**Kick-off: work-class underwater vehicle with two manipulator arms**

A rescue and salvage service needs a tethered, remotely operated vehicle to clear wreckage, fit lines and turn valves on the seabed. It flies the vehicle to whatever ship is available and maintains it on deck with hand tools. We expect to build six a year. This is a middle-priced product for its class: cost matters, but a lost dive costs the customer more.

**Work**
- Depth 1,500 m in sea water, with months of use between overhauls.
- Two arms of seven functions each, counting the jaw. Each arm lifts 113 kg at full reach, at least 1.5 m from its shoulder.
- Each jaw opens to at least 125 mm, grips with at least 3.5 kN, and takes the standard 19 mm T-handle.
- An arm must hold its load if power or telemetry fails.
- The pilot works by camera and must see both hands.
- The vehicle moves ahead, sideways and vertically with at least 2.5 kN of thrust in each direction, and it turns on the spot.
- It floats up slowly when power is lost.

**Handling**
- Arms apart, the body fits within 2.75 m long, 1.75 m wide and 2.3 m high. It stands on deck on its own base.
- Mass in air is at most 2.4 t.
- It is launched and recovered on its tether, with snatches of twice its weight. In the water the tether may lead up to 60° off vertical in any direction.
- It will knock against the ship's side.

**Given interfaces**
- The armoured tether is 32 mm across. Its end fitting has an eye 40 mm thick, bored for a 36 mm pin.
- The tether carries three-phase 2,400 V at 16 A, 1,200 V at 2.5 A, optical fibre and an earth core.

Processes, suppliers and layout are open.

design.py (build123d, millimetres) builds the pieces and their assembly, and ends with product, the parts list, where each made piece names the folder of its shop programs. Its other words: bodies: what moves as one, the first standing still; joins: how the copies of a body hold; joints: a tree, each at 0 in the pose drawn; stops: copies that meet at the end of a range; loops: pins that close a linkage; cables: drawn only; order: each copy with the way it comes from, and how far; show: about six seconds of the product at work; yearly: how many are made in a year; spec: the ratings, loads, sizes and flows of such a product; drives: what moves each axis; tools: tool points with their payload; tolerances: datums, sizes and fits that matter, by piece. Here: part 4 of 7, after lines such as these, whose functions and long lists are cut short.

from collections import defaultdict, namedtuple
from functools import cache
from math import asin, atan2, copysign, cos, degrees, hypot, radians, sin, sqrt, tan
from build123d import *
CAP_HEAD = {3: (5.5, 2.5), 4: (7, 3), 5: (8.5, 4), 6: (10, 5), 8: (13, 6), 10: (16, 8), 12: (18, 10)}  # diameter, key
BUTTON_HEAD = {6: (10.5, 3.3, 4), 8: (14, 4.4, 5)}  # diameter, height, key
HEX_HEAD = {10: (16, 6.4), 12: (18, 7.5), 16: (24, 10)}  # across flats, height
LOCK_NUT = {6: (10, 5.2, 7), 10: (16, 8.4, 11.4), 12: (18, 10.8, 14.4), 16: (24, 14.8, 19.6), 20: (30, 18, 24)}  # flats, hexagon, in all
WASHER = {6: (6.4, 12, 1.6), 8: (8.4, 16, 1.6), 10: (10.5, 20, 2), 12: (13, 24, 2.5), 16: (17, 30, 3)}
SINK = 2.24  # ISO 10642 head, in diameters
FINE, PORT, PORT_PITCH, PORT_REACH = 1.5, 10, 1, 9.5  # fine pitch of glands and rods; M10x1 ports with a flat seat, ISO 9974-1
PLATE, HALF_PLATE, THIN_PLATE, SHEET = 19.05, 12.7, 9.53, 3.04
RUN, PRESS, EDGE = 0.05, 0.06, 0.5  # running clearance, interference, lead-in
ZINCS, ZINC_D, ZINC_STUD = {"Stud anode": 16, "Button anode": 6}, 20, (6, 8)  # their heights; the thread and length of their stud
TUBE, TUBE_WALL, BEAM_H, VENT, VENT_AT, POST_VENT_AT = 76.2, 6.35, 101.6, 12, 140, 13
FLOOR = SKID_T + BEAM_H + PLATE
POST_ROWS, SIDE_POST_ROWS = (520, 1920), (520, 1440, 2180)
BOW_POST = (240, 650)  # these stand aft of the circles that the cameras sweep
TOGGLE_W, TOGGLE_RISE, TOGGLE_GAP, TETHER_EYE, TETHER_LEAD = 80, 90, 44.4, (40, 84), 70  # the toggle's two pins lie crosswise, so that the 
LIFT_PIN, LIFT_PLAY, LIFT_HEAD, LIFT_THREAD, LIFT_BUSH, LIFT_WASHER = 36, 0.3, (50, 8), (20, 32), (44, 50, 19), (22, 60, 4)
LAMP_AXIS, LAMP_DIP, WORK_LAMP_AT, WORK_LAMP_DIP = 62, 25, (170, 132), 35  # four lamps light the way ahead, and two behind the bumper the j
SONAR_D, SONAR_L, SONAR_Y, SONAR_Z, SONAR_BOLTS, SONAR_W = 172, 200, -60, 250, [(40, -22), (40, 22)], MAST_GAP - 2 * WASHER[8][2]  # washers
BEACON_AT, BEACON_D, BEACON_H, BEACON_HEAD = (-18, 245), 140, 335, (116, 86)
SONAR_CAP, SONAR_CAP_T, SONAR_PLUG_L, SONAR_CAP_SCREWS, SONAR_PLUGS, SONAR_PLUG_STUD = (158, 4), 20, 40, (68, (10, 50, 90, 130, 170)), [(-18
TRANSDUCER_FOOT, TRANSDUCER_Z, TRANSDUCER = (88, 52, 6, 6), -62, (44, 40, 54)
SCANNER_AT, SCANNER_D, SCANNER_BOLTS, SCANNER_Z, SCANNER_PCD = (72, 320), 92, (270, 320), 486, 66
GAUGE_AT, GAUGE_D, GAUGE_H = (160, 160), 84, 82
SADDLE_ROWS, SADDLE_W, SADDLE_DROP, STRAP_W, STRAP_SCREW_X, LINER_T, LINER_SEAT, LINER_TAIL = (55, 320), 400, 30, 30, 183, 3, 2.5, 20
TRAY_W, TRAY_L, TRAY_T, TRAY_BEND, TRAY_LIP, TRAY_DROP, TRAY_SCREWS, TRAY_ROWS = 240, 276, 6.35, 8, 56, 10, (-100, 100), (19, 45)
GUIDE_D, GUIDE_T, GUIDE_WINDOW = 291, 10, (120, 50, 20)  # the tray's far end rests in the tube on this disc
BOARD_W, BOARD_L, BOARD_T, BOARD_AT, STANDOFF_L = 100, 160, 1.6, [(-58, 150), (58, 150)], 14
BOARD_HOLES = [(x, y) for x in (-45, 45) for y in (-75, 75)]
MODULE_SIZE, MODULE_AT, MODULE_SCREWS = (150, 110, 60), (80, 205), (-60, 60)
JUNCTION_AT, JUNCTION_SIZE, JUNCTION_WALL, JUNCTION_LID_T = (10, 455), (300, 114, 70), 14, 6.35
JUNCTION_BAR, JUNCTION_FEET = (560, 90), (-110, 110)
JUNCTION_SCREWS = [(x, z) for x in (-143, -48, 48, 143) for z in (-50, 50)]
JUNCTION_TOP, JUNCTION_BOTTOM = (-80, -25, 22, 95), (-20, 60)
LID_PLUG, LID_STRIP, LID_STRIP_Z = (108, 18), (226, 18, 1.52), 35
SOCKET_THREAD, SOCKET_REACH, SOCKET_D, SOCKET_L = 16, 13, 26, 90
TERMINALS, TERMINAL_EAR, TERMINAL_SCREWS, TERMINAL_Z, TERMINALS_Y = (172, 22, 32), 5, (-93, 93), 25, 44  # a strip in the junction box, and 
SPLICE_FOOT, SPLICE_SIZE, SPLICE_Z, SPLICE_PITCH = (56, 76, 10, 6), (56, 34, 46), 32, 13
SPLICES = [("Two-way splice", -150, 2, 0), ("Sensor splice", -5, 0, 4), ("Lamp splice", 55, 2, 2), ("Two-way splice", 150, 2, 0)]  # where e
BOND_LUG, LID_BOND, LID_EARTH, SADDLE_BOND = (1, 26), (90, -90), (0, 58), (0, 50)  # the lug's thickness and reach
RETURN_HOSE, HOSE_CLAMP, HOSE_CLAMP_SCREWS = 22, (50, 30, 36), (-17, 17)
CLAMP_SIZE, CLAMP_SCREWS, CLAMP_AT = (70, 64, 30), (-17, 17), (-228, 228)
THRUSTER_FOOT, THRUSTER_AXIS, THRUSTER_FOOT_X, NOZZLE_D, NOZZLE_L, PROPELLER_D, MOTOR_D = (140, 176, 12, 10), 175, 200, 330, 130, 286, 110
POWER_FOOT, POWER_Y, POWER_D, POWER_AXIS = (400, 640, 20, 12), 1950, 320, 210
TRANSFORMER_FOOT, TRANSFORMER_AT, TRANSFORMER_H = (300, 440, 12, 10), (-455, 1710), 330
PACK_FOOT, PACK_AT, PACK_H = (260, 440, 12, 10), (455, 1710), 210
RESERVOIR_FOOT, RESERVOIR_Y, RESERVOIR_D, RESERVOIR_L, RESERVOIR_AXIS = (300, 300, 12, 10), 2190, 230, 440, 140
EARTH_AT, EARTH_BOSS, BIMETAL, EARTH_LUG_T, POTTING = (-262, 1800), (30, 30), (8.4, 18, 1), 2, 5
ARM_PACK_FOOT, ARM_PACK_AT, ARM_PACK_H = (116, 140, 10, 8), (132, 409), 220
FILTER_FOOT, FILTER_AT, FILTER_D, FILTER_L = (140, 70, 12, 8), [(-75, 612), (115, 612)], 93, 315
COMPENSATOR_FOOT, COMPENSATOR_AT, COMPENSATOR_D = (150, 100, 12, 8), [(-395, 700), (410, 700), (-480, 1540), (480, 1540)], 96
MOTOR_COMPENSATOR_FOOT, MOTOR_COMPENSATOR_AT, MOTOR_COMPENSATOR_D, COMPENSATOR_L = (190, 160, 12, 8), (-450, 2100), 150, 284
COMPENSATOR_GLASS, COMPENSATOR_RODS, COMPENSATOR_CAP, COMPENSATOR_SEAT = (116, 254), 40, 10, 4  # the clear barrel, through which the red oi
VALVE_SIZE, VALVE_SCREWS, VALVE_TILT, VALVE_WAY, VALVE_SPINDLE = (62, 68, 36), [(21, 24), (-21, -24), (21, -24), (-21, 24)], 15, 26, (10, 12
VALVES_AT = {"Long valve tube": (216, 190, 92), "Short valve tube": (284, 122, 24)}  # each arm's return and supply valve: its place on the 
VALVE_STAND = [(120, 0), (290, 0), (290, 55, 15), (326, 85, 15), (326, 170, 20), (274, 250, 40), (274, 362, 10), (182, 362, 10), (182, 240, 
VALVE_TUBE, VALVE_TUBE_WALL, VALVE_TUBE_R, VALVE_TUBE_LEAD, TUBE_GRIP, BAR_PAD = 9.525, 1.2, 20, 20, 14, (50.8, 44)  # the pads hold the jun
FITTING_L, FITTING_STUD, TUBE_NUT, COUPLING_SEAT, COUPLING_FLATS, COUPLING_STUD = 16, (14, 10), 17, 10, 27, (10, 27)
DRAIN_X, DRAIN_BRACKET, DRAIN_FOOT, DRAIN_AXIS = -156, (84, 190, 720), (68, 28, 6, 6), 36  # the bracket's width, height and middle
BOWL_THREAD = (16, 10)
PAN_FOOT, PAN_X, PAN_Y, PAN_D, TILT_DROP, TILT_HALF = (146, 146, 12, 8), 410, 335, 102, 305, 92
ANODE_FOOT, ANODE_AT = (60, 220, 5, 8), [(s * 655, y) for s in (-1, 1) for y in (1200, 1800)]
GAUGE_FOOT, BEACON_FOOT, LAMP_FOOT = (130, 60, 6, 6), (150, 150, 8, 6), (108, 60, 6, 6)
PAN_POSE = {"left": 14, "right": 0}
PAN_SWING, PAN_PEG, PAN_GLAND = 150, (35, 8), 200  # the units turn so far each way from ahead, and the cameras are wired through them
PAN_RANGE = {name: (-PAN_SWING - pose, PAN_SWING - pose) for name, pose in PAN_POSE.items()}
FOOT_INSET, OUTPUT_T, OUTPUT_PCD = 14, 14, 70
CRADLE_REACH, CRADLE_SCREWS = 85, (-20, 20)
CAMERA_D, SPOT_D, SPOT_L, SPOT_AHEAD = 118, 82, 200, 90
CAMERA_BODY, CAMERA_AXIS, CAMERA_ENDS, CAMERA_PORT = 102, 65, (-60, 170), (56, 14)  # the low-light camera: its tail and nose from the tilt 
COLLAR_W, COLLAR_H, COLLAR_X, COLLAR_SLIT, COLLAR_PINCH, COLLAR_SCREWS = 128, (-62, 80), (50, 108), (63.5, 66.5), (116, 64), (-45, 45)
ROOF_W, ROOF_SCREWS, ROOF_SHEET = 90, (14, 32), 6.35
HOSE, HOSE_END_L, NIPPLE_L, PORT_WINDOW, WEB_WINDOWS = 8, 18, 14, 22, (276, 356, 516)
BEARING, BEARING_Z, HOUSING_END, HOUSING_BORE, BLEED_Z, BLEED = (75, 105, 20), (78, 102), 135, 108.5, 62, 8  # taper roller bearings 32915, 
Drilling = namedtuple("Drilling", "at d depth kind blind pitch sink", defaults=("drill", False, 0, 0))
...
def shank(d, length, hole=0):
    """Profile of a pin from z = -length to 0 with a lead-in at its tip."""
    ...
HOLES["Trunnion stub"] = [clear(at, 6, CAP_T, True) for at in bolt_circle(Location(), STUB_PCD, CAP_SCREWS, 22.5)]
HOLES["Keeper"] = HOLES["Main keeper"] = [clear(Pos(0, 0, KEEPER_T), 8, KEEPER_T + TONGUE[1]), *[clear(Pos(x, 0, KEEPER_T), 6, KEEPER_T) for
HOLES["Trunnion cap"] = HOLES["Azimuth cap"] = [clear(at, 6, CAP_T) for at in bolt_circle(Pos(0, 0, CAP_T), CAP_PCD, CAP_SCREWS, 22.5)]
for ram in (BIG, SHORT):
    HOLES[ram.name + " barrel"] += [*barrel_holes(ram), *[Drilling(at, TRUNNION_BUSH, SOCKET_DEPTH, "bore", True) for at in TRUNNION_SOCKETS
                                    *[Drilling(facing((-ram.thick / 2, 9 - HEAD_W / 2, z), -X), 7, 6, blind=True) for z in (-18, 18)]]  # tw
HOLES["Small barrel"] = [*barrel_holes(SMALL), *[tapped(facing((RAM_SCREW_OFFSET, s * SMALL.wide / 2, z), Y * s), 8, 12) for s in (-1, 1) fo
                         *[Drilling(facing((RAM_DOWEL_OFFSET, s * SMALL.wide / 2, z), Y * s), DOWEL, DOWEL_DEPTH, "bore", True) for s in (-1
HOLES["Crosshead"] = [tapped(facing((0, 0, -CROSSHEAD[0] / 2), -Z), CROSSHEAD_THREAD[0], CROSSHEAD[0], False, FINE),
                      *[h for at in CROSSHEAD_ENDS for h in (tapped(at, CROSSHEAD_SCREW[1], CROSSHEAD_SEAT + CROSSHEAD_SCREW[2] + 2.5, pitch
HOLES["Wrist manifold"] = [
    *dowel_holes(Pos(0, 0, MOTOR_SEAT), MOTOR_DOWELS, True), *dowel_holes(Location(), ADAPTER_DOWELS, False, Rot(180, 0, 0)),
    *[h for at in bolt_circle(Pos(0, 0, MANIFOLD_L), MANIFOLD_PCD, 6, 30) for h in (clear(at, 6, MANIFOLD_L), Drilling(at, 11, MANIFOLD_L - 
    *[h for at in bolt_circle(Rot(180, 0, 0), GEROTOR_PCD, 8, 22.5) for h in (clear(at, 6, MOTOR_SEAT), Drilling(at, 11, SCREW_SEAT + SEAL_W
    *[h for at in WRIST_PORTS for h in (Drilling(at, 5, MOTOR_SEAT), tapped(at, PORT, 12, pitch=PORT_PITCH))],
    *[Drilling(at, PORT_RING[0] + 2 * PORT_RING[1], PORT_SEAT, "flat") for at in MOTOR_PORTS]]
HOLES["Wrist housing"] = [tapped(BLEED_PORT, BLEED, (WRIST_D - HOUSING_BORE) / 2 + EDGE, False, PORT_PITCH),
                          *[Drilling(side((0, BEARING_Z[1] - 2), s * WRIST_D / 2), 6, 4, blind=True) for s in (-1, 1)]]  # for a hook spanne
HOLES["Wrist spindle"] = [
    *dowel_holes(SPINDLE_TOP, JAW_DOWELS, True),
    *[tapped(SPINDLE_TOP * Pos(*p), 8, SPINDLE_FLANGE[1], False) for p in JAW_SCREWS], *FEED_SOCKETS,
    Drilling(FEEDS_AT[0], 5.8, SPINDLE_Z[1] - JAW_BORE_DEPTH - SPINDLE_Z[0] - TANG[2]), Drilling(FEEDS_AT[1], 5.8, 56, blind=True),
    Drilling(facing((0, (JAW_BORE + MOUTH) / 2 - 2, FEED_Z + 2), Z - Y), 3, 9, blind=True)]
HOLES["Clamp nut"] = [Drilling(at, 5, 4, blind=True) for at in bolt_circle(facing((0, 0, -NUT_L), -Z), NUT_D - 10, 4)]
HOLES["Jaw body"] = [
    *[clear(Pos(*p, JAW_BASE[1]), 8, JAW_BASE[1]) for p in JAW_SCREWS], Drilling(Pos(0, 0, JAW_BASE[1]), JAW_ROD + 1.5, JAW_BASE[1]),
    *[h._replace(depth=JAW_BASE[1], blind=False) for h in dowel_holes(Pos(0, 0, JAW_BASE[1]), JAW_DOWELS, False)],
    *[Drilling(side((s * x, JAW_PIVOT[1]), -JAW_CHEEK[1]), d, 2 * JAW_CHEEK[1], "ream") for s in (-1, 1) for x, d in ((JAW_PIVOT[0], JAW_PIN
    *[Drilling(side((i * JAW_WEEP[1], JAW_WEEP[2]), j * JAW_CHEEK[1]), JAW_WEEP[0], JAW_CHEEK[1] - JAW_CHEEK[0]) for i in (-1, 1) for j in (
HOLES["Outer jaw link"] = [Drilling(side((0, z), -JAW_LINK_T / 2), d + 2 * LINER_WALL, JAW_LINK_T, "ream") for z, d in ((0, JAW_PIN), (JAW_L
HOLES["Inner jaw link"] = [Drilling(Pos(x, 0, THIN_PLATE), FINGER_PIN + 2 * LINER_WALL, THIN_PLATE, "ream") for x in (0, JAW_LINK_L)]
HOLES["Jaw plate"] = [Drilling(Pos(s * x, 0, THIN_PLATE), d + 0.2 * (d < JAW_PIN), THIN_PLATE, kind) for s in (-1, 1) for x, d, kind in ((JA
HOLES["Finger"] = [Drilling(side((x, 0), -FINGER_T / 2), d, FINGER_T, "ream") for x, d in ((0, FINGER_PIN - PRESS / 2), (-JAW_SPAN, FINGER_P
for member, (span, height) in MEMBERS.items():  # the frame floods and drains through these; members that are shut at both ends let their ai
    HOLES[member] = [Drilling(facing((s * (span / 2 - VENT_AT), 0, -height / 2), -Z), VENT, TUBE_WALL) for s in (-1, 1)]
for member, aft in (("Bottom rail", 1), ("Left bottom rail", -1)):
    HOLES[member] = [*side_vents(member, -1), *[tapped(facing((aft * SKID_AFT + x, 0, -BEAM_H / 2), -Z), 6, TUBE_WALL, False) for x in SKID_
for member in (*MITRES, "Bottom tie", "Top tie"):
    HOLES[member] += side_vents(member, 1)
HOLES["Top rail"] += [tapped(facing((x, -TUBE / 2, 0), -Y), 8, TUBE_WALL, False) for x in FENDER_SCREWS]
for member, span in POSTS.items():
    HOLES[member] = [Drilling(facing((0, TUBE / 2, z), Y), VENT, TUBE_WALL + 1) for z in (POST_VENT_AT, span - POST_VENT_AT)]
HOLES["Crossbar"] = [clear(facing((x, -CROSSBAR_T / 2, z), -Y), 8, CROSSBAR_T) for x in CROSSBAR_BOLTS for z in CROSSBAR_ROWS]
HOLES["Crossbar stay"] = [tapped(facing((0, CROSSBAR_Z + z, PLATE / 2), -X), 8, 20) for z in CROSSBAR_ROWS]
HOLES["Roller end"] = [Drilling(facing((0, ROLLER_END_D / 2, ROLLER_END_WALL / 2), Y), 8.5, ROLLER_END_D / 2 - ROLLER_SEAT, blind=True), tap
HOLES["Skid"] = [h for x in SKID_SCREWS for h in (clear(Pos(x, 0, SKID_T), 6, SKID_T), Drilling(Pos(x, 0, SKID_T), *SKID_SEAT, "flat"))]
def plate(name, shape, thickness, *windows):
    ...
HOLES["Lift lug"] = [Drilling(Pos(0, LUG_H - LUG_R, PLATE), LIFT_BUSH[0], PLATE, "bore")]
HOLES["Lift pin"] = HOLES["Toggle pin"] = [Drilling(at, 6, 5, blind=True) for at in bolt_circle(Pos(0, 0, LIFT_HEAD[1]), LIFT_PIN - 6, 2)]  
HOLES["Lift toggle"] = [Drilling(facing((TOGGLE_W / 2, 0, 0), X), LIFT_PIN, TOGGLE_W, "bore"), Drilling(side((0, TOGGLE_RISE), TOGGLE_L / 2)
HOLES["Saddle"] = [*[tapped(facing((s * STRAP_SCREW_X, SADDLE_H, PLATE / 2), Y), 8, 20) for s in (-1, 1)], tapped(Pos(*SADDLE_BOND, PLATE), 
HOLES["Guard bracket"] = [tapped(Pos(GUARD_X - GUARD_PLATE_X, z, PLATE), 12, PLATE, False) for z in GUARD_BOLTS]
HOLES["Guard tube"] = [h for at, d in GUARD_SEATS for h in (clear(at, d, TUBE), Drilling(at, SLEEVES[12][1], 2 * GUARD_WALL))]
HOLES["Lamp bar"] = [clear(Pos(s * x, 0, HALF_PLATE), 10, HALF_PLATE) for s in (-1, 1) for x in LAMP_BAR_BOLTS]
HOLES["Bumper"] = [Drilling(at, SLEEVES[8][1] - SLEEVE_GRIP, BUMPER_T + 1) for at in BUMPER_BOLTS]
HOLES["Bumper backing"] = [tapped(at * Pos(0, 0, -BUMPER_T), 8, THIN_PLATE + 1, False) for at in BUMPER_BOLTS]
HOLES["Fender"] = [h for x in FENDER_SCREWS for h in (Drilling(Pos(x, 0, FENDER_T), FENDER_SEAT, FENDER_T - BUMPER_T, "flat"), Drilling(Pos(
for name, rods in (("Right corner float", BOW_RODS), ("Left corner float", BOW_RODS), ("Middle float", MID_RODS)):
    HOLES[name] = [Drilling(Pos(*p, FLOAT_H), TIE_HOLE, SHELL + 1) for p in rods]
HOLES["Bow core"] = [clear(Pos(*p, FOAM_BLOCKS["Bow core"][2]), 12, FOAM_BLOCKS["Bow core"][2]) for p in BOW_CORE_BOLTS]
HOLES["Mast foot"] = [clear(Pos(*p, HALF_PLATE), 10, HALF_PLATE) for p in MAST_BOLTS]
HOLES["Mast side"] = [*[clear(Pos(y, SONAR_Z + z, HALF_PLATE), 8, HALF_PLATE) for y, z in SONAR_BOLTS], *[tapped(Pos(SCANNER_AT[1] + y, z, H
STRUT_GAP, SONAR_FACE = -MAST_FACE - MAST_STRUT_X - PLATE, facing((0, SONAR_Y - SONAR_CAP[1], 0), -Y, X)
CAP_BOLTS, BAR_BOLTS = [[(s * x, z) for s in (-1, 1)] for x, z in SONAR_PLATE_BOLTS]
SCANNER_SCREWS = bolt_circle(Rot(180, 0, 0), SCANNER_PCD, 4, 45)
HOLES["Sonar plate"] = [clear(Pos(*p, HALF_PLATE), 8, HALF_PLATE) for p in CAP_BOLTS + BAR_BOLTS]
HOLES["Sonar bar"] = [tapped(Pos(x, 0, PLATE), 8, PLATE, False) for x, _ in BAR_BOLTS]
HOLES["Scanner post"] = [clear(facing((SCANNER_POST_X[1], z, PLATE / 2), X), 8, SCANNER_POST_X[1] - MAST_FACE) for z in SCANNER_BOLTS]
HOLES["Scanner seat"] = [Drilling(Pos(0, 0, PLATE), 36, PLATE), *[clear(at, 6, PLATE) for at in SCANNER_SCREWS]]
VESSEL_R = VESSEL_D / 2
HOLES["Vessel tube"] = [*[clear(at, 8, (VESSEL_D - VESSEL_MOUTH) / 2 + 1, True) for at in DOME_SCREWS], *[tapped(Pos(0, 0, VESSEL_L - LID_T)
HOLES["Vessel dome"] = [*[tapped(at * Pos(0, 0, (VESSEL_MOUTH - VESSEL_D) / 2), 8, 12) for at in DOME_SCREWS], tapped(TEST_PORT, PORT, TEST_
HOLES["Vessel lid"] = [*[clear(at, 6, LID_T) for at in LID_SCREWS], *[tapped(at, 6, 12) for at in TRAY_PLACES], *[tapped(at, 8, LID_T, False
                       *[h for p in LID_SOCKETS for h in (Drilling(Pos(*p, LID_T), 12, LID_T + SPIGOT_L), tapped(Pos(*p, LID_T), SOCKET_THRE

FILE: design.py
STRAP_T, STRAP_R, BEND_R, STRAP_END = SHEET, VESSEL_R + LINER_SEAT, 4, STRAP_SCREW_X + 16  # its feet land on the saddle, and it squeezes its liner by a sixth
HOLES["Vessel strap"] = [clear(Pos(s * STRAP_SCREW_X, 0, STRAP_T - SADDLE_DROP), 8, STRAP_T) for s in (-1, 1)]


def half_disc(r):
    return disc(2 * r) & pad(4 * r, 2 * r, 0, (0, r))


def make_vessel_strap():
    outer, foot = STRAP_R + STRAP_T, -SADDLE_DROP
    with BuildPart() as strap:
        across(outline(*both_sides((STRAP_END, foot), (STRAP_END, foot + STRAP_T), (outer, foot + STRAP_T, BEND_R), (outer, 0))) + half_disc(outer), -STRAP_W / 2, STRAP_W / 2)
        across(outline(*both_sides((STRAP_END, foot - 10), (STRAP_END, foot), (STRAP_R, foot, BEND_R + STRAP_T), (STRAP_R, 0))) + disc(2 * STRAP_R), -STRAP_W, STRAP_W, Mode.SUBTRACT)
        drill(HOLES["Vessel strap"])
    return strap.part


def make_strap_liner():
    """Bonded into the strap, and drawn at its free thickness."""
    inner = STRAP_R - LINER_T
    with BuildPart() as liner:
        across(half_disc(STRAP_R) + pad(2 * STRAP_R, LINER_TAIL, 0, (0, -LINER_TAIL / 2)), -STRAP_W / 2, STRAP_W / 2)
        across(disc(2 * inner) + pad(2 * inner, inner, 0, (0, -inner / 2)), -STRAP_W, STRAP_W, Mode.SUBTRACT)
    return liner.part


STANDOFF_AT = [(x + i, y + j) for x, y in BOARD_AT for i, j in BOARD_HOLES]
GUIDE_SCREWS = [(x, TRAY_ROWS[1] - TRAY_DROP) for x in TRAY_SCREWS]
HOLES["Tray"] = [*[Drilling(Pos(*p, TRAY_T), 4.2, TRAY_T) for p in STANDOFF_AT], *[clear(facing((x, 0, -z), -Y), 6, TRAY_T) for x in TRAY_SCREWS for z in TRAY_ROWS],
                 *[clear(Pos(x, y, TRAY_T), 4, TRAY_T) for x in MODULE_SCREWS for y in MODULE_AT], *[tapped(facing((x, TRAY_L, z + TRAY_DROP), Y), 6, TRAY_T, False) for x, z in GUIDE_SCREWS]]
HOLES["Tray"] += [tapped(Pos(x, TERMINALS_Y, TRAY_T), 4, TRAY_T, False) for x in TERMINAL_SCREWS]
HOLES["Tray guide"] = [clear(Pos(*p, GUIDE_T), 6, GUIDE_T) for p in GUIDE_SCREWS]


def make_tray():
    """Thick enough to lead the converter's and dimmers' heat into the lid."""
    t, inner, outer = TRAY_T, TRAY_BEND, TRAY_BEND + TRAY_T
    with BuildPart() as tray:
        along(outline((0, -TRAY_LIP), (t, -TRAY_LIP), (t, 0, inner), (TRAY_L, 0, outer), (TRAY_L, TRAY_LIP + t), (TRAY_L - t, TRAY_LIP + t), (TRAY_L - t, t, inner), (0, t, outer)), -TRAY_W / 2, TRAY_W / 2)
        drill(HOLES["Tray"])
    return tray.part


def make_tray_guide():
    return plate("Tray guide", disc(GUIDE_D), GUIDE_T, *[pad(*GUIDE_WINDOW, (0, s * 90)) for s in (-1, 1)])


HOLES["Valve driver board"] = [Drilling(Pos(*p, BOARD_T), 3.2, BOARD_T) for p in BOARD_HOLES]


def make_valve_driver_board():
    return plate("Valve driver board", pad(BOARD_W, BOARD_L), BOARD_T)


# ================================================================ junction box: z toward the bow, y up
BOX_W, BOX_H, BOX_D = JUNCTION_SIZE
SOCKET_PLACES = [facing((x, s * BOX_H / 2, BOX_D / 2 + 4), Y * s) for s, row in ((1, JUNCTION_TOP), (-1, JUNCTION_BOTTOM)) for x in row]
FILL_PORTS = [facing((s * BOX_W / 2, 0, BOX_D / 2), X * s) for s in (-1, 1)]  # from the compensators
HOLES["Junction box"] = [*[tapped(Pos(*p, BOX_D), 6, 14) for p in JUNCTION_SCREWS], *[clear(Pos(x, 0, JUNCTION_WALL), 8, JUNCTION_WALL) for x in JUNCTION_FEET],
                         *[tapped(at, SOCKET_THREAD, JUNCTION_WALL, False, FINE) for at in SOCKET_PLACES], *[tapped(at, PORT, JUNCTION_WALL, False, PORT_PITCH) for at in FILL_PORTS]]
HOLES["Junction box"] += [tapped(Pos(x, 0, JUNCTION_WALL), 4, 8.5) for x in TERMINAL_SCREWS]
HOLES["Junction lid"] = [*[clear(Pos(*p, JUNCTION_LID_T), 6, JUNCTION_LID_T) for p in JUNCTION_SCREWS], tapped(Pos(*LID_PLUG, JUNCTION_LID_T), BLEED, JUNCTION_LID_T, False, PORT_PITCH)]
HOLES["Junction gasket"] = [clear(Pos(*p, 2), 6, 2) for p in JUNCTION_SCREWS]


def junction_room():
    return pad(BOX_W - 2 * JUNCTION_WALL, BOX_H - 2 * JUNCTION_WALL, 14)


def make_junction_box():
    with BuildPart() as box:
        upward(pad(BOX_W, BOX_H, 6), 0, BOX_D)
        upward(junction_room(), JUNCTION_WALL, BOX_D, Mode.SUBTRACT)
        drill(HOLES["Junction box"])
    return box.part


def make_junction_lid():
    return plate("Junction lid", pad(BOX_W, BOX_H, 6), JUNCTION_LID_T)


def make_lid_strip():
    """It names the sockets beside it; the lettering is left off."""
    return plate("Lid strip", pad(*LID_STRIP[:2], 1), LID_STRIP[2])


def make_junction_gasket():
    return plate("Junction gasket", pad(BOX_W, BOX_H, 6), 2, junction_room())


def make_junction_bar():
    return plate("Junction bar", pad(*JUNCTION_BAR, 12), HALF_PLATE)


OUTPUT_SCREWS = bolt_circle(Location(), OUTPUT_PCD, 4, 45)
HOLES["Camera cradle"] = [*[clear(Pos(0, 0, THIN_PLATE) * at, 6, THIN_PLATE, True) for at in OUTPUT_SCREWS], *[clear(Pos(CRADLE_REACH, y, THIN_PLATE), 6, THIN_PLATE) for y in CRADLE_SCREWS]]


COLLAR_AT = [facing((x + HALF_PLATE / 2, 0, THIN_PLATE), -X, Z) for x in COLLAR_X]
COLLAR_FEET = [facing((x, y, 0), -Z) for x in COLLAR_X for y in COLLAR_SCREWS]
PINCH = facing((*COLLAR_PINCH, HALF_PLATE / 2), X)
HOLES["Camera plate"] = [*HOLES["Camera cradle"][:len(OUTPUT_SCREWS)], *[clear(at, 6, THIN_PLATE) for at in COLLAR_FEET]]
HOLES["Camera clamp"] = [clear(PINCH, 6, COLLAR_PINCH[0] - COLLAR_SLIT[1]), tapped(PINCH * Pos(0, 0, COLLAR_SLIT[0] - COLLAR_PINCH[0]), 6, 20),
                         *[tapped(facing((0, y, HALF_PLATE / 2), -X), 6, 13) for y in COLLAR_SCREWS], *[tapped(facing((x, COLLAR_H[1], HALF_PLATE / 2), Y), 6, 12) for x in ROOF_SCREWS]]
HOLES["Camera roof"] = [clear(Pos(x, y, ROOF_SHEET), 6, ROOF_SHEET) for x in ROOF_SCREWS for y in COLLAR_X]


def make_camera_plate():
    (rear, front), (low, high), r = COLLAR_X, COLLAR_H, HALF_PLATE / 2 + 2
    return plate("Camera plate", belt((0, 0, PAN_D / 2), (rear, low + r, r), (front, low + r, r), (front, high - r, r), (rear, high - r, r)), THIN_PLATE)


def make_camera_clamp():
    """A square collar, which a screw across its slit draws shut."""
    (low, high), (seat, level) = COLLAR_H, COLLAR_PINCH
    rim = outline((0, low), (COLLAR_W, low, 24), (COLLAR_W, level - 8, 3), (seat, level - 8), (seat, high, 3), (0, high))
    return plate("Camera clamp", rim, HALF_PLATE, disc(CAMERA_BODY + 0.1, (CAMERA_AXIS, 0)), field(*COLLAR_SLIT, 0, high))


def make_camera_roof():
    rear, front = COLLAR_X
    return plate("Camera roof", pad(ROOF_W, front - rear + 20, 6, (ROOF_W / 2, (rear + front) / 2)), ROOF_SHEET)


def make_camera_cradle():
    return plate("Camera cradle", belt((0, 0, PAN_D / 2), (CRADLE_REACH, -22, 14), (CRADLE_REACH, 22, 14)), THIN_PLATE)


# ================================================================ bought units: each stands on its foot at z = 0
def foot_screws(foot):
    w, l, t, _ = foot
    across_foot = (-w / 2 + FOOT_INSET, w / 2 - FOOT_INSET) if w > 60 else (0,)
    along_foot = (-l / 2 + FOOT_INSET, l / 2 - FOOT_INSET) if l > 70 else (0,)
    return [Pos(x, y, t) for x in across_foot for y in along_foot]


def add_foot(foot):
    upward(pad(*foot[:2], 8), 0, foot[2])
    drill([clear(at, foot[3], foot[2]) for at in foot_screws(foot)])


THRUSTER_SHAFT = Pos(-THRUSTER_FOOT_X, 0, THRUSTER_AXIS) * Rot(0, 90, 0)  # the propeller's plane, z toward the motor


def make_thruster():
    r, half, motor = NOZZLE_D / 2, NOZZLE_L / 2, MOTOR_D / 2
    with BuildPart() as thruster:
        add_foot(THRUSTER_FOOT)
        upward(pad(100, 36, 16), THRUSTER_FOOT[2], THRUSTER_AXIS)
        turned([(12.55, 40), (40, 40), (motor, 90), (motor, 290), (motor - 15, 330), (0, 330), (0, 80), (12.55, 80)], at=THRUSTER_SHAFT)
        turned([(r - 16, -half), (r - 12, -half), (r, half - 12), (r - 4, half), (r - 14, half - 8), (r - 19, 20), (r - 19, -20)], at=THRUSTER_SHAFT)
        for k in range(6):
            with Locations(THRUSTER_SHAFT * Rot(0, 0, 60 * k + 30) * Pos((r + 28) / 2, 0, half - 14)):
                Box(r - 44, 6, 14)
        for d in (160, 230):
            turned(stepped((d + 10, half - 19, half - 11), bore=d), at=THRUSTER_SHAFT)
    return thruster.part


def make_propeller():
    with BuildPart() as propeller:
        turned([(0, -70), (20, -62), (38, -25), (38, 39), (12.5, 39), (12.5, 79.95), (0, 79.95)])
        for k in range(4):
            loft([Rot(0, 0, 90 * k) * Pos(r, 0) * Rot(pitch, 0, 0) * (Plane.YZ * belt((-chord / 2, 0, 1.5), (0, 0, 4), (chord / 2, 0, 1.5))) for r, chord, pitch in ((28, 46, 52), (PROPELLER_D / 2 - 9, 96, 20))])
    return propeller.part


def make_power_unit():
    r, axis = POWER_D / 2, Pos(0, 0, POWER_AXIS) * Rot(-90, 0, 0)
    with BuildPart() as unit:
        add_foot(POWER_FOOT)
        for y in (-200, 200):
            upward(pad(240, 50, 0, (0, y)), POWER_FOOT[2], 130)
        turned(stepped((170, -560, -360), (r * 2, -360, -330), (r * 2 - 24, -330, 330), (r * 2, 330, 360), (180, 360, 420)), at=axis)
    return unit.part


def boxed(foot, height, nipples):
    w, l, t, _ = foot
    with BuildPart() as unit:
        add_foot(foot)
        upward(pad(w, l - 4 * FOOT_INSET, 8), t, height - 14)
        upward(pad(w, l - 4 * FOOT_INSET + 6, 10), height - 14, height)
        with Locations(*nipples):
            Cylinder(7, NIPPLE_L, align=HIGH)
    return unit.part


TRANSFORMER_PORTS = [Pos(x, y, TRANSFORMER_H + NIPPLE_L) for x, y in (*[(x, y) for y in (-130, 130) for x in (-80, 0, 80)], (-40, -70))]
PACK_ROWS = range(-160, 161, 40)
PACK_PORTS, PACK_DRAINS = [Pos(x, y, PACK_H + NIPPLE_L) for y in PACK_ROWS for x in (-60, 60)], [Pos(0, y, PACK_H + NIPPLE_L) for y in (PACK_ROWS[0], *PACK_ROWS[2:])]
ARM_PACK_PORTS = [facing((-ARM_PACK_FOOT[0] / 2 - NIPPLE_L, y, z), -X) for z in range(190, 90, -22) for y in (22, 0, -22)]
Feeds = namedtuple("Feeds", "coils pressure tank drain compensator")
ARM_PACK_FEEDS = [Pos(*p, ARM_PACK_H + NIPPLE_L) for p in Feeds((-30, 16), (0, 16), (30, 16), (30, -16), (-30, -16))]


def make_transformer():
    return boxed(TRANSFORMER_FOOT, TRANSFORMER_H, TRANSFORMER_PORTS)


def make_thruster_valve_pack():
    return boxed(PACK_FOOT, PACK_H, PACK_PORTS + PACK_DRAINS)


def make_arm_valve_pack():
    w, l, t, _ = ARM_PACK_FOOT
    front, low, high = 2 * FOOT_INSET - l / 2, t + 14, ARM_PACK_H - 18
    with BuildPart() as pack:
        add(boxed(ARM_PACK_FOOT, ARM_PACK_H, ARM_PACK_PORTS + ARM_PACK_FEEDS))
        across(pad(w - 16, high - low, 5, (0, (low + high) / 2)), front - 3, front)
        for x in (14 - w / 2, w / 2 - 14):
            for z in (low + 7, high - 7):
                across(disc(7, (x, z)), front - 5, front)
    return pack.part


def make_reservoir():
    half = RESERVOIR_L / 2
    with BuildPart() as tank:
        add_foot(RESERVOIR_FOOT)
        upward(pad(220, 120), RESERVOIR_FOOT[2], 70)
        turned(stepped((RESERVOIR_D, -half, 20 - half), (RESERVOIR_D - 16, 20 - half, half - 20), (RESERVOIR_D, half - 20, half)), at=Pos(0, 0, RESERVOIR_AXIS) * Rot(0, 90, 0))
    return tank.part


def make_filter():
    r = FILTER_D / 2
    with BuildPart() as unit:
        add_foot(FILTER_FOOT)
        turned([(0, 12), (34, 12), (34, 60), (r, 66), (r, FILTER_L - 8), (r - 8, FILTER_L, -8), (0, FILTER_L)])
    return unit.part


def make_motor_compensator():
    foot, d = MOTOR_COMPENSATOR_FOOT, MOTOR_COMPENSATOR_D
    with BuildPart() as unit:
        add_foot(foot)
        turned(stepped((d, foot[2], 110), (d + 8, 110, 124), (d - 6, 124, 250), (d, 250, 264), (24, 264, COMPENSATOR_L)))
    return unit.part


def make_compensator_cage():
    """The spring's can, and the end plate that the tie rods draw against the barrel."""
    (low, high), rods = COMPENSATOR_GLASS, [(i * COMPENSATOR_RODS, j * COMPENSATOR_RODS) for i in (-1, 1) for j in (-1, 1)]
    with BuildPart() as cage:
        add_foot(COMPENSATOR_FOOT)
        upward(disc(COMPENSATOR_D - 16), COMPENSATOR_FOOT[2], low)
        for z in (low - COMPENSATOR_CAP, high - COMPENSATOR_SEAT):
            upward(pad(COMPENSATOR_D + 6, COMPENSATOR_D + 6, 10), z, z + COMPENSATOR_CAP + COMPENSATOR_SEAT)
        for rod in rods:
            upward(disc(8, rod), COMPENSATOR_FOOT[2], high + COMPENSATOR_CAP + 10)
            upward(Pos(*rod) * hexagon(13), high + COMPENSATOR_CAP, high + COMPENSATOR_CAP + 7)
        upward(hexagon(24), high + COMPENSATOR_CAP, COMPENSATOR_L)
        upward(disc(COMPENSATOR_D + 2 * RUN), low, high, Mode.SUBTRACT)
    return cage.part


STAND_FACE = facing((0, POST_ROWS[0] - TUBE / 2 + BAR_PAD[1], FLOOR), -Y, X)
VALVE_PORT = tapped(facing((VALVE_SIZE[0] / 2, 0, VALVE_SIZE[2] / 2), X, Y), FITTING_STUD[0], FITTING_STUD[1] + 1, pitch=FINE)
VALVE_BONNET = tapped(Pos(0, 0, VALVE_SIZE[2]), VALVE_SPINDLE[0], VALVE_SPINDLE[1] + 3, pitch=PORT_PITCH)
TUBE_BEND = 90 + VALVE_TILT
TUBE_KNEE = (VALVE_TUBE_LEAD + VALVE_TUBE_R * tan(radians(TUBE_BEND / 2)), 0)


def tube_end(name, past=0):
    return polar(TUBE_KNEE[0] - VALVE_TUBE_LEAD + VALVES_AT[name][2] + past, TUBE_BEND, TUBE_KNEE)


def valve_places(name, s):
    """On the stand's face: a valve with its side port inboard, the tube that leaves it, and the coupling on which that ends."""
    valve = Pos(s * VALVES_AT[name][0], VALVES_AT[name][1]) * Rot(0, 0, 90 + s * (90 - VALVE_TILT))
    start, (x, y) = valve * Pos(VALVE_SIZE[0] / 2 + FITTING_L - TUBE_GRIP, 0), tube_end(name, COUPLING_SEAT)
    return valve, start * Pos(0, 0, VALVE_SIZE[2] / 2) * Rot(180 * (s < 0), 0, 0), start * Pos(x, s * y) * Rot(0, 0, 180 + s * TUBE_BEND)


for valve, _, coupling in (valve_places(name, 1) for name in VALVES_AT):
    lift = Pos(0, 0, HALF_PLATE)
    HOLES["Valve stand"] += [Drilling(lift * valve, VALVE_WAY, HALF_PLATE), clear(lift * coupling, COUPLING_STUD[0], HALF_PLATE), *[tapped(lift * valve * Pos(*p), 6, HALF_PLATE, False) for p in VALVE_SCREWS]]


def make_valve_stand():
    return plate("Valve stand", outline(*VALVE_STAND), HALF_PLATE)


def make_bar_pad():
    return make_rod(BAR_PAD[0], 0, BAR_PAD[1])


def make_needle_valve():
    w, l, h = VALVE_SIZE
    with BuildPart() as valve:
        upward(pad(w, l, 10), 0, h)
        fillet(edges_at(valve, Axis.Z, h), 3)
        across(disc(16, (0, h / 2)), l / 2, l / 2 + 4, pair=True)
        upward(disc(18), -HALF_PLATE - 4, 0)
        drill([VALVE_PORT, VALVE_BONNET, *[clear(Pos(*p, h), 6, h) for p in VALVE_SCREWS]])
    return valve.part


def make_valve_handle():
    with BuildPart() as handle:
        turned(stepped((VALVE_SPINDLE[0], -VALVE_SPINDLE[1], 13)))
        along(disc(6, (0, 8)), -17, 17)
    return handle.part


def make_tube_fitting():
    with BuildPart() as fitting:
        upward(disc(FITTING_STUD[0]), -FITTING_STUD[1], FITTING_L)
        upward(hexagon(TUBE_NUT + 2), 0, 5)
        upward(hexagon(TUBE_NUT), 6, FITTING_L)
        drill([Drilling(Pos(0, 0, FITTING_L), VALVE_TUBE, TUBE_GRIP), Drilling(Pos(0, 0, FITTING_L), 7, FITTING_L + FITTING_STUD[1])])
    return fitting.part


def valve_tube(name):
    with BuildPart() as tube:
        with BuildLine() as path:
            FilletPolyline((0, 0), TUBE_KNEE, tube_end(name), radius=VALVE_TUBE_R)
        sweep(Plane.YZ * disc(VALVE_TUBE, bore=VALVE_TUBE - 2 * VALVE_TUBE_WALL), path.wire())
    return tube.part


def make_long_valve_tube():
    return valve_tube("Long valve tube")


def make_short_valve_tube():
    return valve_tube("Short valve tube")


def make_quick_coupling():
    level, mouth = VALVE_SIZE[2] / 2, COUPLING_SEAT + TUBE_GRIP
    with BuildPart() as coupling:
        turned(stepped((COUPLING_STUD[0], -COUPLING_STUD[1], 0), (24, 0, 38), (34, 38, 44), (31, 44, 56), (34, 56, 62), (24, 62, 68)))
        upward(hexagon(COUPLING_FLATS), 0, 32)
        along(Pos(0, level) * hexagon(TUBE_NUT), 0, mouth)
        drill([Drilling(facing((mouth, 0, level), X), VALVE_TUBE, TUBE_GRIP), Drilling(facing((mouth, 0, level), X), 7, mouth), Drilling(Pos(0, 0, 68), 17, 8)])
    return coupling.part


DRAIN_BRACKET_AT = facing((TUBE / 2 - BOW_POST[0] + DRAIN_BRACKET[0] / 2, BOW_POST[1] + HALF_PLATE / 2, DRAIN_BRACKET[2]), -Y, X)
DRAIN_DOWN = facing((0, 0, DRAIN_AXIS), -Y, Z)

def make_separator_bracket():
    return plate("Separator bracket", pad(*DRAIN_BRACKET[:2], 6), HALF_PLATE)


def drain_ports(unit):
    return [DRAIN_DOWN * Rot(0, 0, -a) * facing((unit.head / 2 + 8, 0, unit.neck - 12), X) for a in unit.ports]


def bowl_seat(unit):
    return tapped(DRAIN_DOWN * Pos(0, 0, unit.neck), BOWL_THREAD[0], BOWL_THREAD[1] + 1, pitch=FINE)


def make_drain_head(unit):
    top = DRAIN_FOOT[1] / 2 - 2
    with BuildPart() as head:
        add_foot(DRAIN_FOOT)
        upward(field(-20, 20, -unit.neck, -top), 0, DRAIN_AXIS)
        turned(stepped((unit.head, top, unit.neck)), at=DRAIN_DOWN)
        with Locations(*drain_ports(unit)):
            Cylinder(6, 12, align=HIGH)
        drill([bowl_seat(unit)])
    return head.part


def make_drain_bowl(unit):
    r, (d, reach) = unit.bowl / 2, BOWL_THREAD
    with BuildPart() as bowl:
        turned([(0, -reach), (d / 2, -reach), (d / 2, 0), (r, 0), (r, unit.length - 10), (r - 10, unit.length, -10), (0, unit.length)])
    return bowl.part


def make_anode():
    with BuildPart() as anode:
        add_foot(ANODE_FOOT)
        along(outline(*both_sides((80, ANODE_FOOT[2]), (68, 40, 6))), -28, 28)
    return anode.part


def make_zinc(height):
    with BuildPart() as anode:
        turned([*shank(*ZINC_STUD), (ZINC_D / 2, 0), (ZINC_D / 2, height - 2), (ZINC_D / 2 - 2, height), (0, height)])
        upward(hexagon(5), height - 4, height, Mode.SUBTRACT)
    return anode.part


def make_depth_gauge():
    with BuildPart() as gauge:
        add_foot(GAUGE_FOOT)
        turned(stepped((GAUGE_D, 0, GAUGE_H), (30, GAUGE_H, 140), (12, 140, 168), (48, 168, 178)))
    return gauge.part


def make_beacon():
    size, high = BEACON_HEAD
    with BuildPart() as beacon:
        add_foot(BEACON_FOOT)
        turned(stepped((BEACON_D, 8, BEACON_H - 18), (BEACON_D + 6, BEACON_H - 18, BEACON_H), (102, BEACON_H, BEACON_H + 36)))
        upward(outline(*[polar(size / 2 + 8, a + b) for a in (45, 135, 225, 315) for b in (-12, 12)]), BEACON_H + 36, BEACON_H + 36 + high)
        for x in (-40, 30):
            upward(disc(16, (x, 0)), BEACON_H + 36 + high, BEACON_H + 60 + high)
    return beacon.part


SONAR_HOLES = [tapped(facing((s * SONAR_W / 2, y, z), X * s), 8, 16) for s in (-1, 1) for y, z in SONAR_BOLTS]
SONAR_RIM_SCREWS = [SONAR_FACE * Pos(*polar(SONAR_CAP_SCREWS[0], a)) for a in SONAR_CAP_SCREWS[1]]
SONAR_CAP_HOLES = [*[tapped(SONAR_FACE * Pos(*p), 8, 14) for p in CAP_BOLTS], *[tapped(SONAR_FACE * Pos(*p), SONAR_PLUG_STUD[0], SONAR_PLUG_STUD[1] + 1, pitch=FINE) for p in SONAR_PLUGS]]
SONAR_RIM_HOLES = [tapped(at * Pos(0, 0, -SONAR_CAP_T), 6, 13) for at in SONAR_RIM_SCREWS]


def make_sonar_head():
    with BuildPart() as head:
        turned(stepped((SONAR_D - 12, -SONAR_L, -30), (SONAR_D, -30, 0)), at=SONAR_FACE * Pos(0, 0, -SONAR_CAP[1]))
        along(pad(44, 76, 8, (SONAR_BOLTS[0][0], 0)), -SONAR_W / 2, SONAR_W / 2)
        drill([Drilling(SONAR_FACE, SONAR_CAP[0] + 0.1, SONAR_CAP_T), *SONAR_HOLES, *SONAR_RIM_HOLES])
    return head.part


def make_sonar_cap():
    with BuildPart() as cap:
        turned(stepped((SONAR_CAP[0], -SONAR_CAP_T, 0)), at=SONAR_FACE)
        drill([*SONAR_CAP_HOLES, *[clear(at, 6, SONAR_CAP_T) for at in SONAR_RIM_SCREWS]])
    return cap.part


def make_sonar_plug():
    with BuildPart() as plug:
        turned(stepped((SONAR_PLUG_STUD[0], -SONAR_PLUG_STUD[1], 0), (16, 0, 10), (24, 10, 28), (16, 28, SONAR_PLUG_L)))
        upward(hexagon(22), 0, 7)
    return plug.part


def make_sonar_transducer():
    with BuildPart() as block:
        add_foot(TRANSDUCER_FOOT)
        upward(pad(*TRANSDUCER[:2], 3), TRANSDUCER_FOOT[2], TRANSDUCER[2])
    return block.part


SCANNER_HOLES = [tapped(Pos(0, 0, SCANNER_Z) * at, 6, 13) for at in SCANNER_SCREWS]


def make_scanning_sonar():
    with BuildPart() as sonar:
        turned(stepped((22, SCANNER_Z - 40, SCANNER_Z), (SCANNER_D, SCANNER_Z, 502), (SCANNER_D - 14, 502, 572), (SCANNER_D, 572, 640), (SCANNER_D - 20, 640, 800), (SCANNER_D - 34, 800, 830)))
        drill(SCANNER_HOLES)
    return sonar.part


def make_pan_base():
    with BuildPart() as base:
        add_foot(PAN_FOOT)
        turned([(0, 12), (PAN_D / 2, 12), (PAN_D / 2, 60), (20, 60), (20, 100), (0, 100)])
        upward(disc(PAN_PEG[1], (PAN_PEG[0], 0)), 60, 68)
    return base.part


TILT_FACE = facing((TILT_HALF, 0, TILT_DROP), X, -Y)


def make_pan_housing(name):
    """The base's peg runs in a groove, between two stops."""
    r, (track, peg), (low, high) = PAN_D / 2, PAN_PEG, PAN_RANGE[name]
    touch = 2 * degrees(asin(peg / 2 / track))
    with BuildPart() as housing:
        turned([(20.05, 60.05), (r, 60.05), (r, TILT_DROP), (0, TILT_DROP), (0, 100.05), (20.05, 100.05)])
        upward(disc(2 * track + peg + 1, bore=2 * track - peg - 1) - [disc(peg, polar(track, PAN_POSE[name] + a)) for a in (low - touch, high + touch)], 60, 69, Mode.SUBTRACT)
        turned([(0, -2 * TILT_HALF), (r - 2, -2 * TILT_HALF), (r + 1.5, 4 - 2 * TILT_HALF), *groove(r + 1.5, OUTPUT_T - 2 * TILT_HALF, 1, 1.5), (r + 1.5, 0), (0, 0)], at=TILT_FACE)
        turned(stepped((40.1, -30.05, 0)), Mode.SUBTRACT, TILT_FACE)
        drill([Drilling(side((0, TILT_DROP + z), s * (r + 1.5)), d, 5) for s in (-1, 1) for z, d in ((-42, 8), (4, 4), (16, 4))])
    return housing.part


OUTPUT_HOLES = [tapped(Pos(0, 0, OUTPUT_T) * at, 6, 10) for at in OUTPUT_SCREWS]


def make_tilt_output():
    with BuildPart() as output:
        turned(stepped((40, -30, 0.05), (PAN_D + 6, 0.05, OUTPUT_T)))
        drill(OUTPUT_HOLES)
    return output.part


CAMERA_HOLES = [tapped(facing((0, y, 0), -Z), 6, 13) for y in CRADLE_SCREWS]


def optic(d, length, ahead):
    """A camera on its side pad, looking along x."""
    r = d / 2
    with BuildPart() as unit:
        turned([(0, ahead - length), (r - 14, ahead - length), (r - 8, ahead - length + 12), (r - 8, ahead - 50), (r, ahead - 46), (r, ahead), (r - 14, ahead), (r - 18, ahead - 8), (r * 0.4, ahead - 8), (0, ahead - 2, -r)], at=Pos(0, 0, r + 6) * Rot(0, 90, 0))
        for a in range(30, 360, 60):
            along(disc(5, polar(r - 7, a, (0, r + 6))), ahead, ahead + 1.5)
        upward(pad(40, 60, 4), 0, 30)
        drill(CAMERA_HOLES)
    return unit.part


CAMERA_LINE = Pos(0, 0, CAMERA_AXIS) * Rot(0, 90, 0)


def make_camera():
    (tail, nose), body, r, (port, depth) = CAMERA_ENDS, CAMERA_BODY / 2, CAMERA_D / 2, CAMERA_PORT
    with BuildPart() as unit:
        turned([(0, tail), (body - 6, tail), (body, tail + 12), (body, nose - 50), (r, nose - 46), (r, nose), (0, nose)], at=CAMERA_LINE)
        turned(stepped((port, nose - depth, nose - 8), (port + 16, nose - 8, nose - 4), (port + 34, nose - 4, nose)), Mode.SUBTRACT, CAMERA_LINE)
        for a in range(30, 360, 60):
            along(disc(5, polar(r - 7, a, (0, CAMERA_AXIS))), nose, nose + 1.5)
    return unit.part


def make_camera_port():
    r, seat = CAMERA_PORT[0] / 2 - RUN, CAMERA_ENDS[1] - CAMERA_PORT[1]
    with BuildPart() as glass:
        turned([(0, seat), (r, seat), (r, seat + 4), (0, seat + 11, -2 * r)], at=CAMERA_LINE)
    return glass.part


def make_small_camera():
    return optic(SPOT_D, SPOT_L, SPOT_AHEAD)


def lamp_head(dip):
    """Its z is the beam, which dips toward the foot."""
    return Pos(0, 0, LAMP_AXIS) * Rot(90 + dip, 0, 0)


def make_lamp(dip):
    with BuildPart() as lamp:
        add_foot(LAMP_FOOT)
        upward(pad(24, 40, 4), LAMP_FOOT[2], LAMP_AXIS)
        turned([(0, -70), (20, -70), (24, -20), (36, 20), (36, 70), (30, 70), (28, 64), (0, 66)], at=lamp_head(dip))
    return lamp.part


def make_pipe_clamp():
    w, h, t = CLAMP_SIZE
    with BuildPart() as clamp:
        upward(pad(w, h, 8), 0, t)
        across(disc(9.6, (0, t / 2)), -h, h, Mode.SUBTRACT)
        drill([clear(Pos(x, y, t), 6, t) for x in CLAMP_SCREWS for y in CLAMP_SCREWS])
    return clamp.part


def make_hose_clamp():
    w, l, h = HOSE_CLAMP
    with BuildPart() as clamp:
        upward(pad(w, l, 4), 0, h)
        across(disc(RETURN_HOSE, (0, h / 2)), -l, l, Mode.SUBTRACT)
        drill([clear(Pos(x, 0, h), 6, h) for x in HOSE_CLAMP_SCREWS])
    return clamp.part


def make_terminal_strip():
    length, wide, high = TERMINALS
    with BuildPart() as strip:
        upward(pad(2 * TERMINAL_SCREWS[1] + 12, wide, 3), 0, TERMINAL_EAR)
        upward(pad(length, wide), TERMINAL_EAR, high)
        drill([*[clear(Pos(x, 0, TERMINAL_EAR), 4, TERMINAL_EAR) for x in TERMINAL_SCREWS], *[Drilling(Pos(x, 0, high), 4, 2) for x in range(-80, 81, 8)]])
    return strip.part


def splice_branches(fore, aft):
    return [facing(((k - (count - 1) / 2) * SPLICE_PITCH, s * (SPLICE_SIZE[1] / 2 + 1), SPLICE_Z), Y * s) for s, count in ((1, fore), (-1, aft)) for k in range(count)]


def make_splice(name):
    """The trunk comes in at its top."""
    with BuildPart() as splice:
        add_foot(SPLICE_FOOT)
        upward(pad(*SPLICE_SIZE[:2], 2), SPLICE_FOOT[2], SPLICE_SIZE[2])
        with Locations(*next(splice_branches(*branches) for piece, _, *branches in SPLICES if piece == name)):
            Cylinder(6, 1, align=HIGH)
    return splice.part


def make_bond_lug():
    thick, reach = BOND_LUG
    with BuildPart() as lug:
        upward(belt((0, 0, 6), (14, 0, 3)) - disc(WASHER[6][0]), 0, thick)
        along(disc(6, (0, 3.5)), 12, reach)
    return lug.part


HOLES["Earth boss"] = [tapped(Location(), 8, 19)]


def make_earth_boss():
    with BuildPart() as boss:
        upward(disc(EARTH_BOSS[0]), -EARTH_BOSS[1], 0)
        drill(HOLES["Earth boss"])
    return boss.part


def make_earth_lug():
    with BuildPart() as lug:
        upward(belt((0, 0, 8), (20, 0, 5)) - disc(WASHER[8][0]), 0, EARTH_LUG_T)
        along(disc(9, (0, 5)), 14, 32)
    return lug.part


def make_earth_potting():
    lug, head = make_earth_lug(), BIMETAL[2] + EARTH_LUG_T + WASHER[8][2] + 8
    with BuildPart() as resin:
        upward(belt((0, 0, EARTH_BOSS[0] / 2 + POTTING), (32, -9, -3), (32, 9, -3)), -2 * POTTING, head + POTTING)
        turned(stepped((EARTH_BOSS[0] + 2 * RUN, -2 * POTTING, 0), (BIMETAL[1], 0, head)), Mode.SUBTRACT)
        with Locations((0, 0, BIMETAL[2])):
            add(lug, mode=Mode.SUBTRACT)
    return resin.part


def make_test_port():
    with BuildPart() as elbow:
        upward(disc(PORT), -PORT_REACH, 2)
        upward(hexagon(17), 2, 22)
        along(disc(10, (0, 13)), 0, 16)
        along(Pos(0, 13) * hexagon(14), 16, 30)
    return elbow.part


def make_bulkhead_socket():
    with BuildPart() as socket:
        upward(disc(SOCKET_THREAD), -SOCKET_REACH, 0)
        upward(hexagon(24), 0, 12)
        turned(stepped((SOCKET_D - 6, 12, 24), (SOCKET_D + 4, 24, 52), (SOCKET_D - 4, 52, SOCKET_L - 14), (SOCKET_D - 10, SOCKET_L - 14, SOCKET_L)))
    return socket.part


def make_tether_termination():
    wide, eye = TETHER_EYE
    with BuildPart() as bullet:
        across(belt((0, 0, eye / 2), (0, 60, 28)), -wide / 2, wide / 2)
        chamfer(edges_at(bullet, Axis.Y, -wide / 2, wide / 2), 3)
        turned([(0, 48), (38, 48), (38, 110), (20, 200), (0, 200)])
        across(disc(LIFT_PIN), -wide, wide, Mode.SUBTRACT)
    return bullet.part


MODULE_HOLES = [tapped(facing((x, 0, 0), -Z), 4, 10) for x in MODULE_SCREWS]


def make_module():
    with BuildPart() as module:
        upward(pad(*MODULE_SIZE[:2], 4), 0, MODULE_SIZE[2])
        drill(MODULE_HOLES)
    return module.part


# ================================================================ standard parts: a screw's head bears at z = 0
def make_cap_screw(d, length):
    head, key = CAP_HEAD[d]
    with BuildPart() as screw:
        turned([*shank(d, length), (head / 2, 0), (head / 2, d * 0.9), (head / 2 - d / 10, d), (0, d)])
        upward(hexagon(key), d * 0.45, d, Mode.SUBTRACT)
    return screw.part


def make_button_screw(d, length):
    head, high, key = BUTTON_HEAD[d]
    with BuildPart() as screw:
        turned([*shank(d, length), (head / 2, 0), (head / 2, high * 0.15), (key * 0.7, high, -head / 2), (0, high)])
        upward(hexagon(key), high * 0.35, high, Mode.SUBTRACT)
    return screw.part


def make_sunk_screw(d, length):
    with BuildPart() as screw:
        turned([*shank(d, length)[:-1], (d / 2, d * (1 - SINK) / 2), (d * SINK / 2, 0), (0, 0)])
        upward(hexagon(CAP_HEAD[d][1] - 1), -d * 0.44, 0, Mode.SUBTRACT)
    return screw.part


def make_bolt(d, length):
    flats, high = HEX_HEAD[d]
    with BuildPart() as bolt:
        turned([*shank(d, length), (0, 0)])
        upward(hexagon(flats), 0, high)
    return bolt.part


def make_shoulder_screw(d, length, thread, reach, head, high):
    with BuildPart() as screw:
        turned(stepped((thread, -length - reach, -length), (d - 0.03, -length, 0), (head, 0, high)))
        upward(hexagon(d / 2), 1, high, Mode.SUBTRACT)
    return screw.part


def make_set_screw(d, length):
    with BuildPart() as screw:
        turned([*shank(d, length), (0, 0)])
        upward(hexagon(d / 2), -d / 2, 0, Mode.SUBTRACT)
    return screw.part


def make_lock_nut(d):
    flats, high, whole = LOCK_NUT[d]
    with BuildPart() as nut:
        upward(hexagon(flats), 0, high)
        upward(disc(flats * 0.92), high, whole)
        upward(disc(d), 0, whole, Mode.SUBTRACT)
    return nut.part


def make_rod(d, z0, z1):
    with BuildPart() as rod:
        upward(disc(d), z0, z1)
    return rod.part


def make_o_ring(bore, cord):
    with BuildPart() as seal:
        Torus((bore + cord) / 2, cord / 2)
    return seal.part


# ================================================================ where each copy lies, and the order in which it gets there
PLACES, BODIES = defaultdict(list), defaultdict(list, frame=[])
GREEN, BEIGE, BROWN, RED, DARK, PIPE, TETHER, EARTH = "#8c9c72 rubber", "#d8c9a0 rubber", "#8a6248 rubber", "#b8402c rubber", "black rubber", "stainless steel", "#e6cf3a rubber", "green-yellow plastic"
JOINS, JOINTS, STOPS, LOOPS, DRIVES, TOOLS, CABLES = [], [], [], [], [], [], []


def xyz(vector):
    return list(vector)
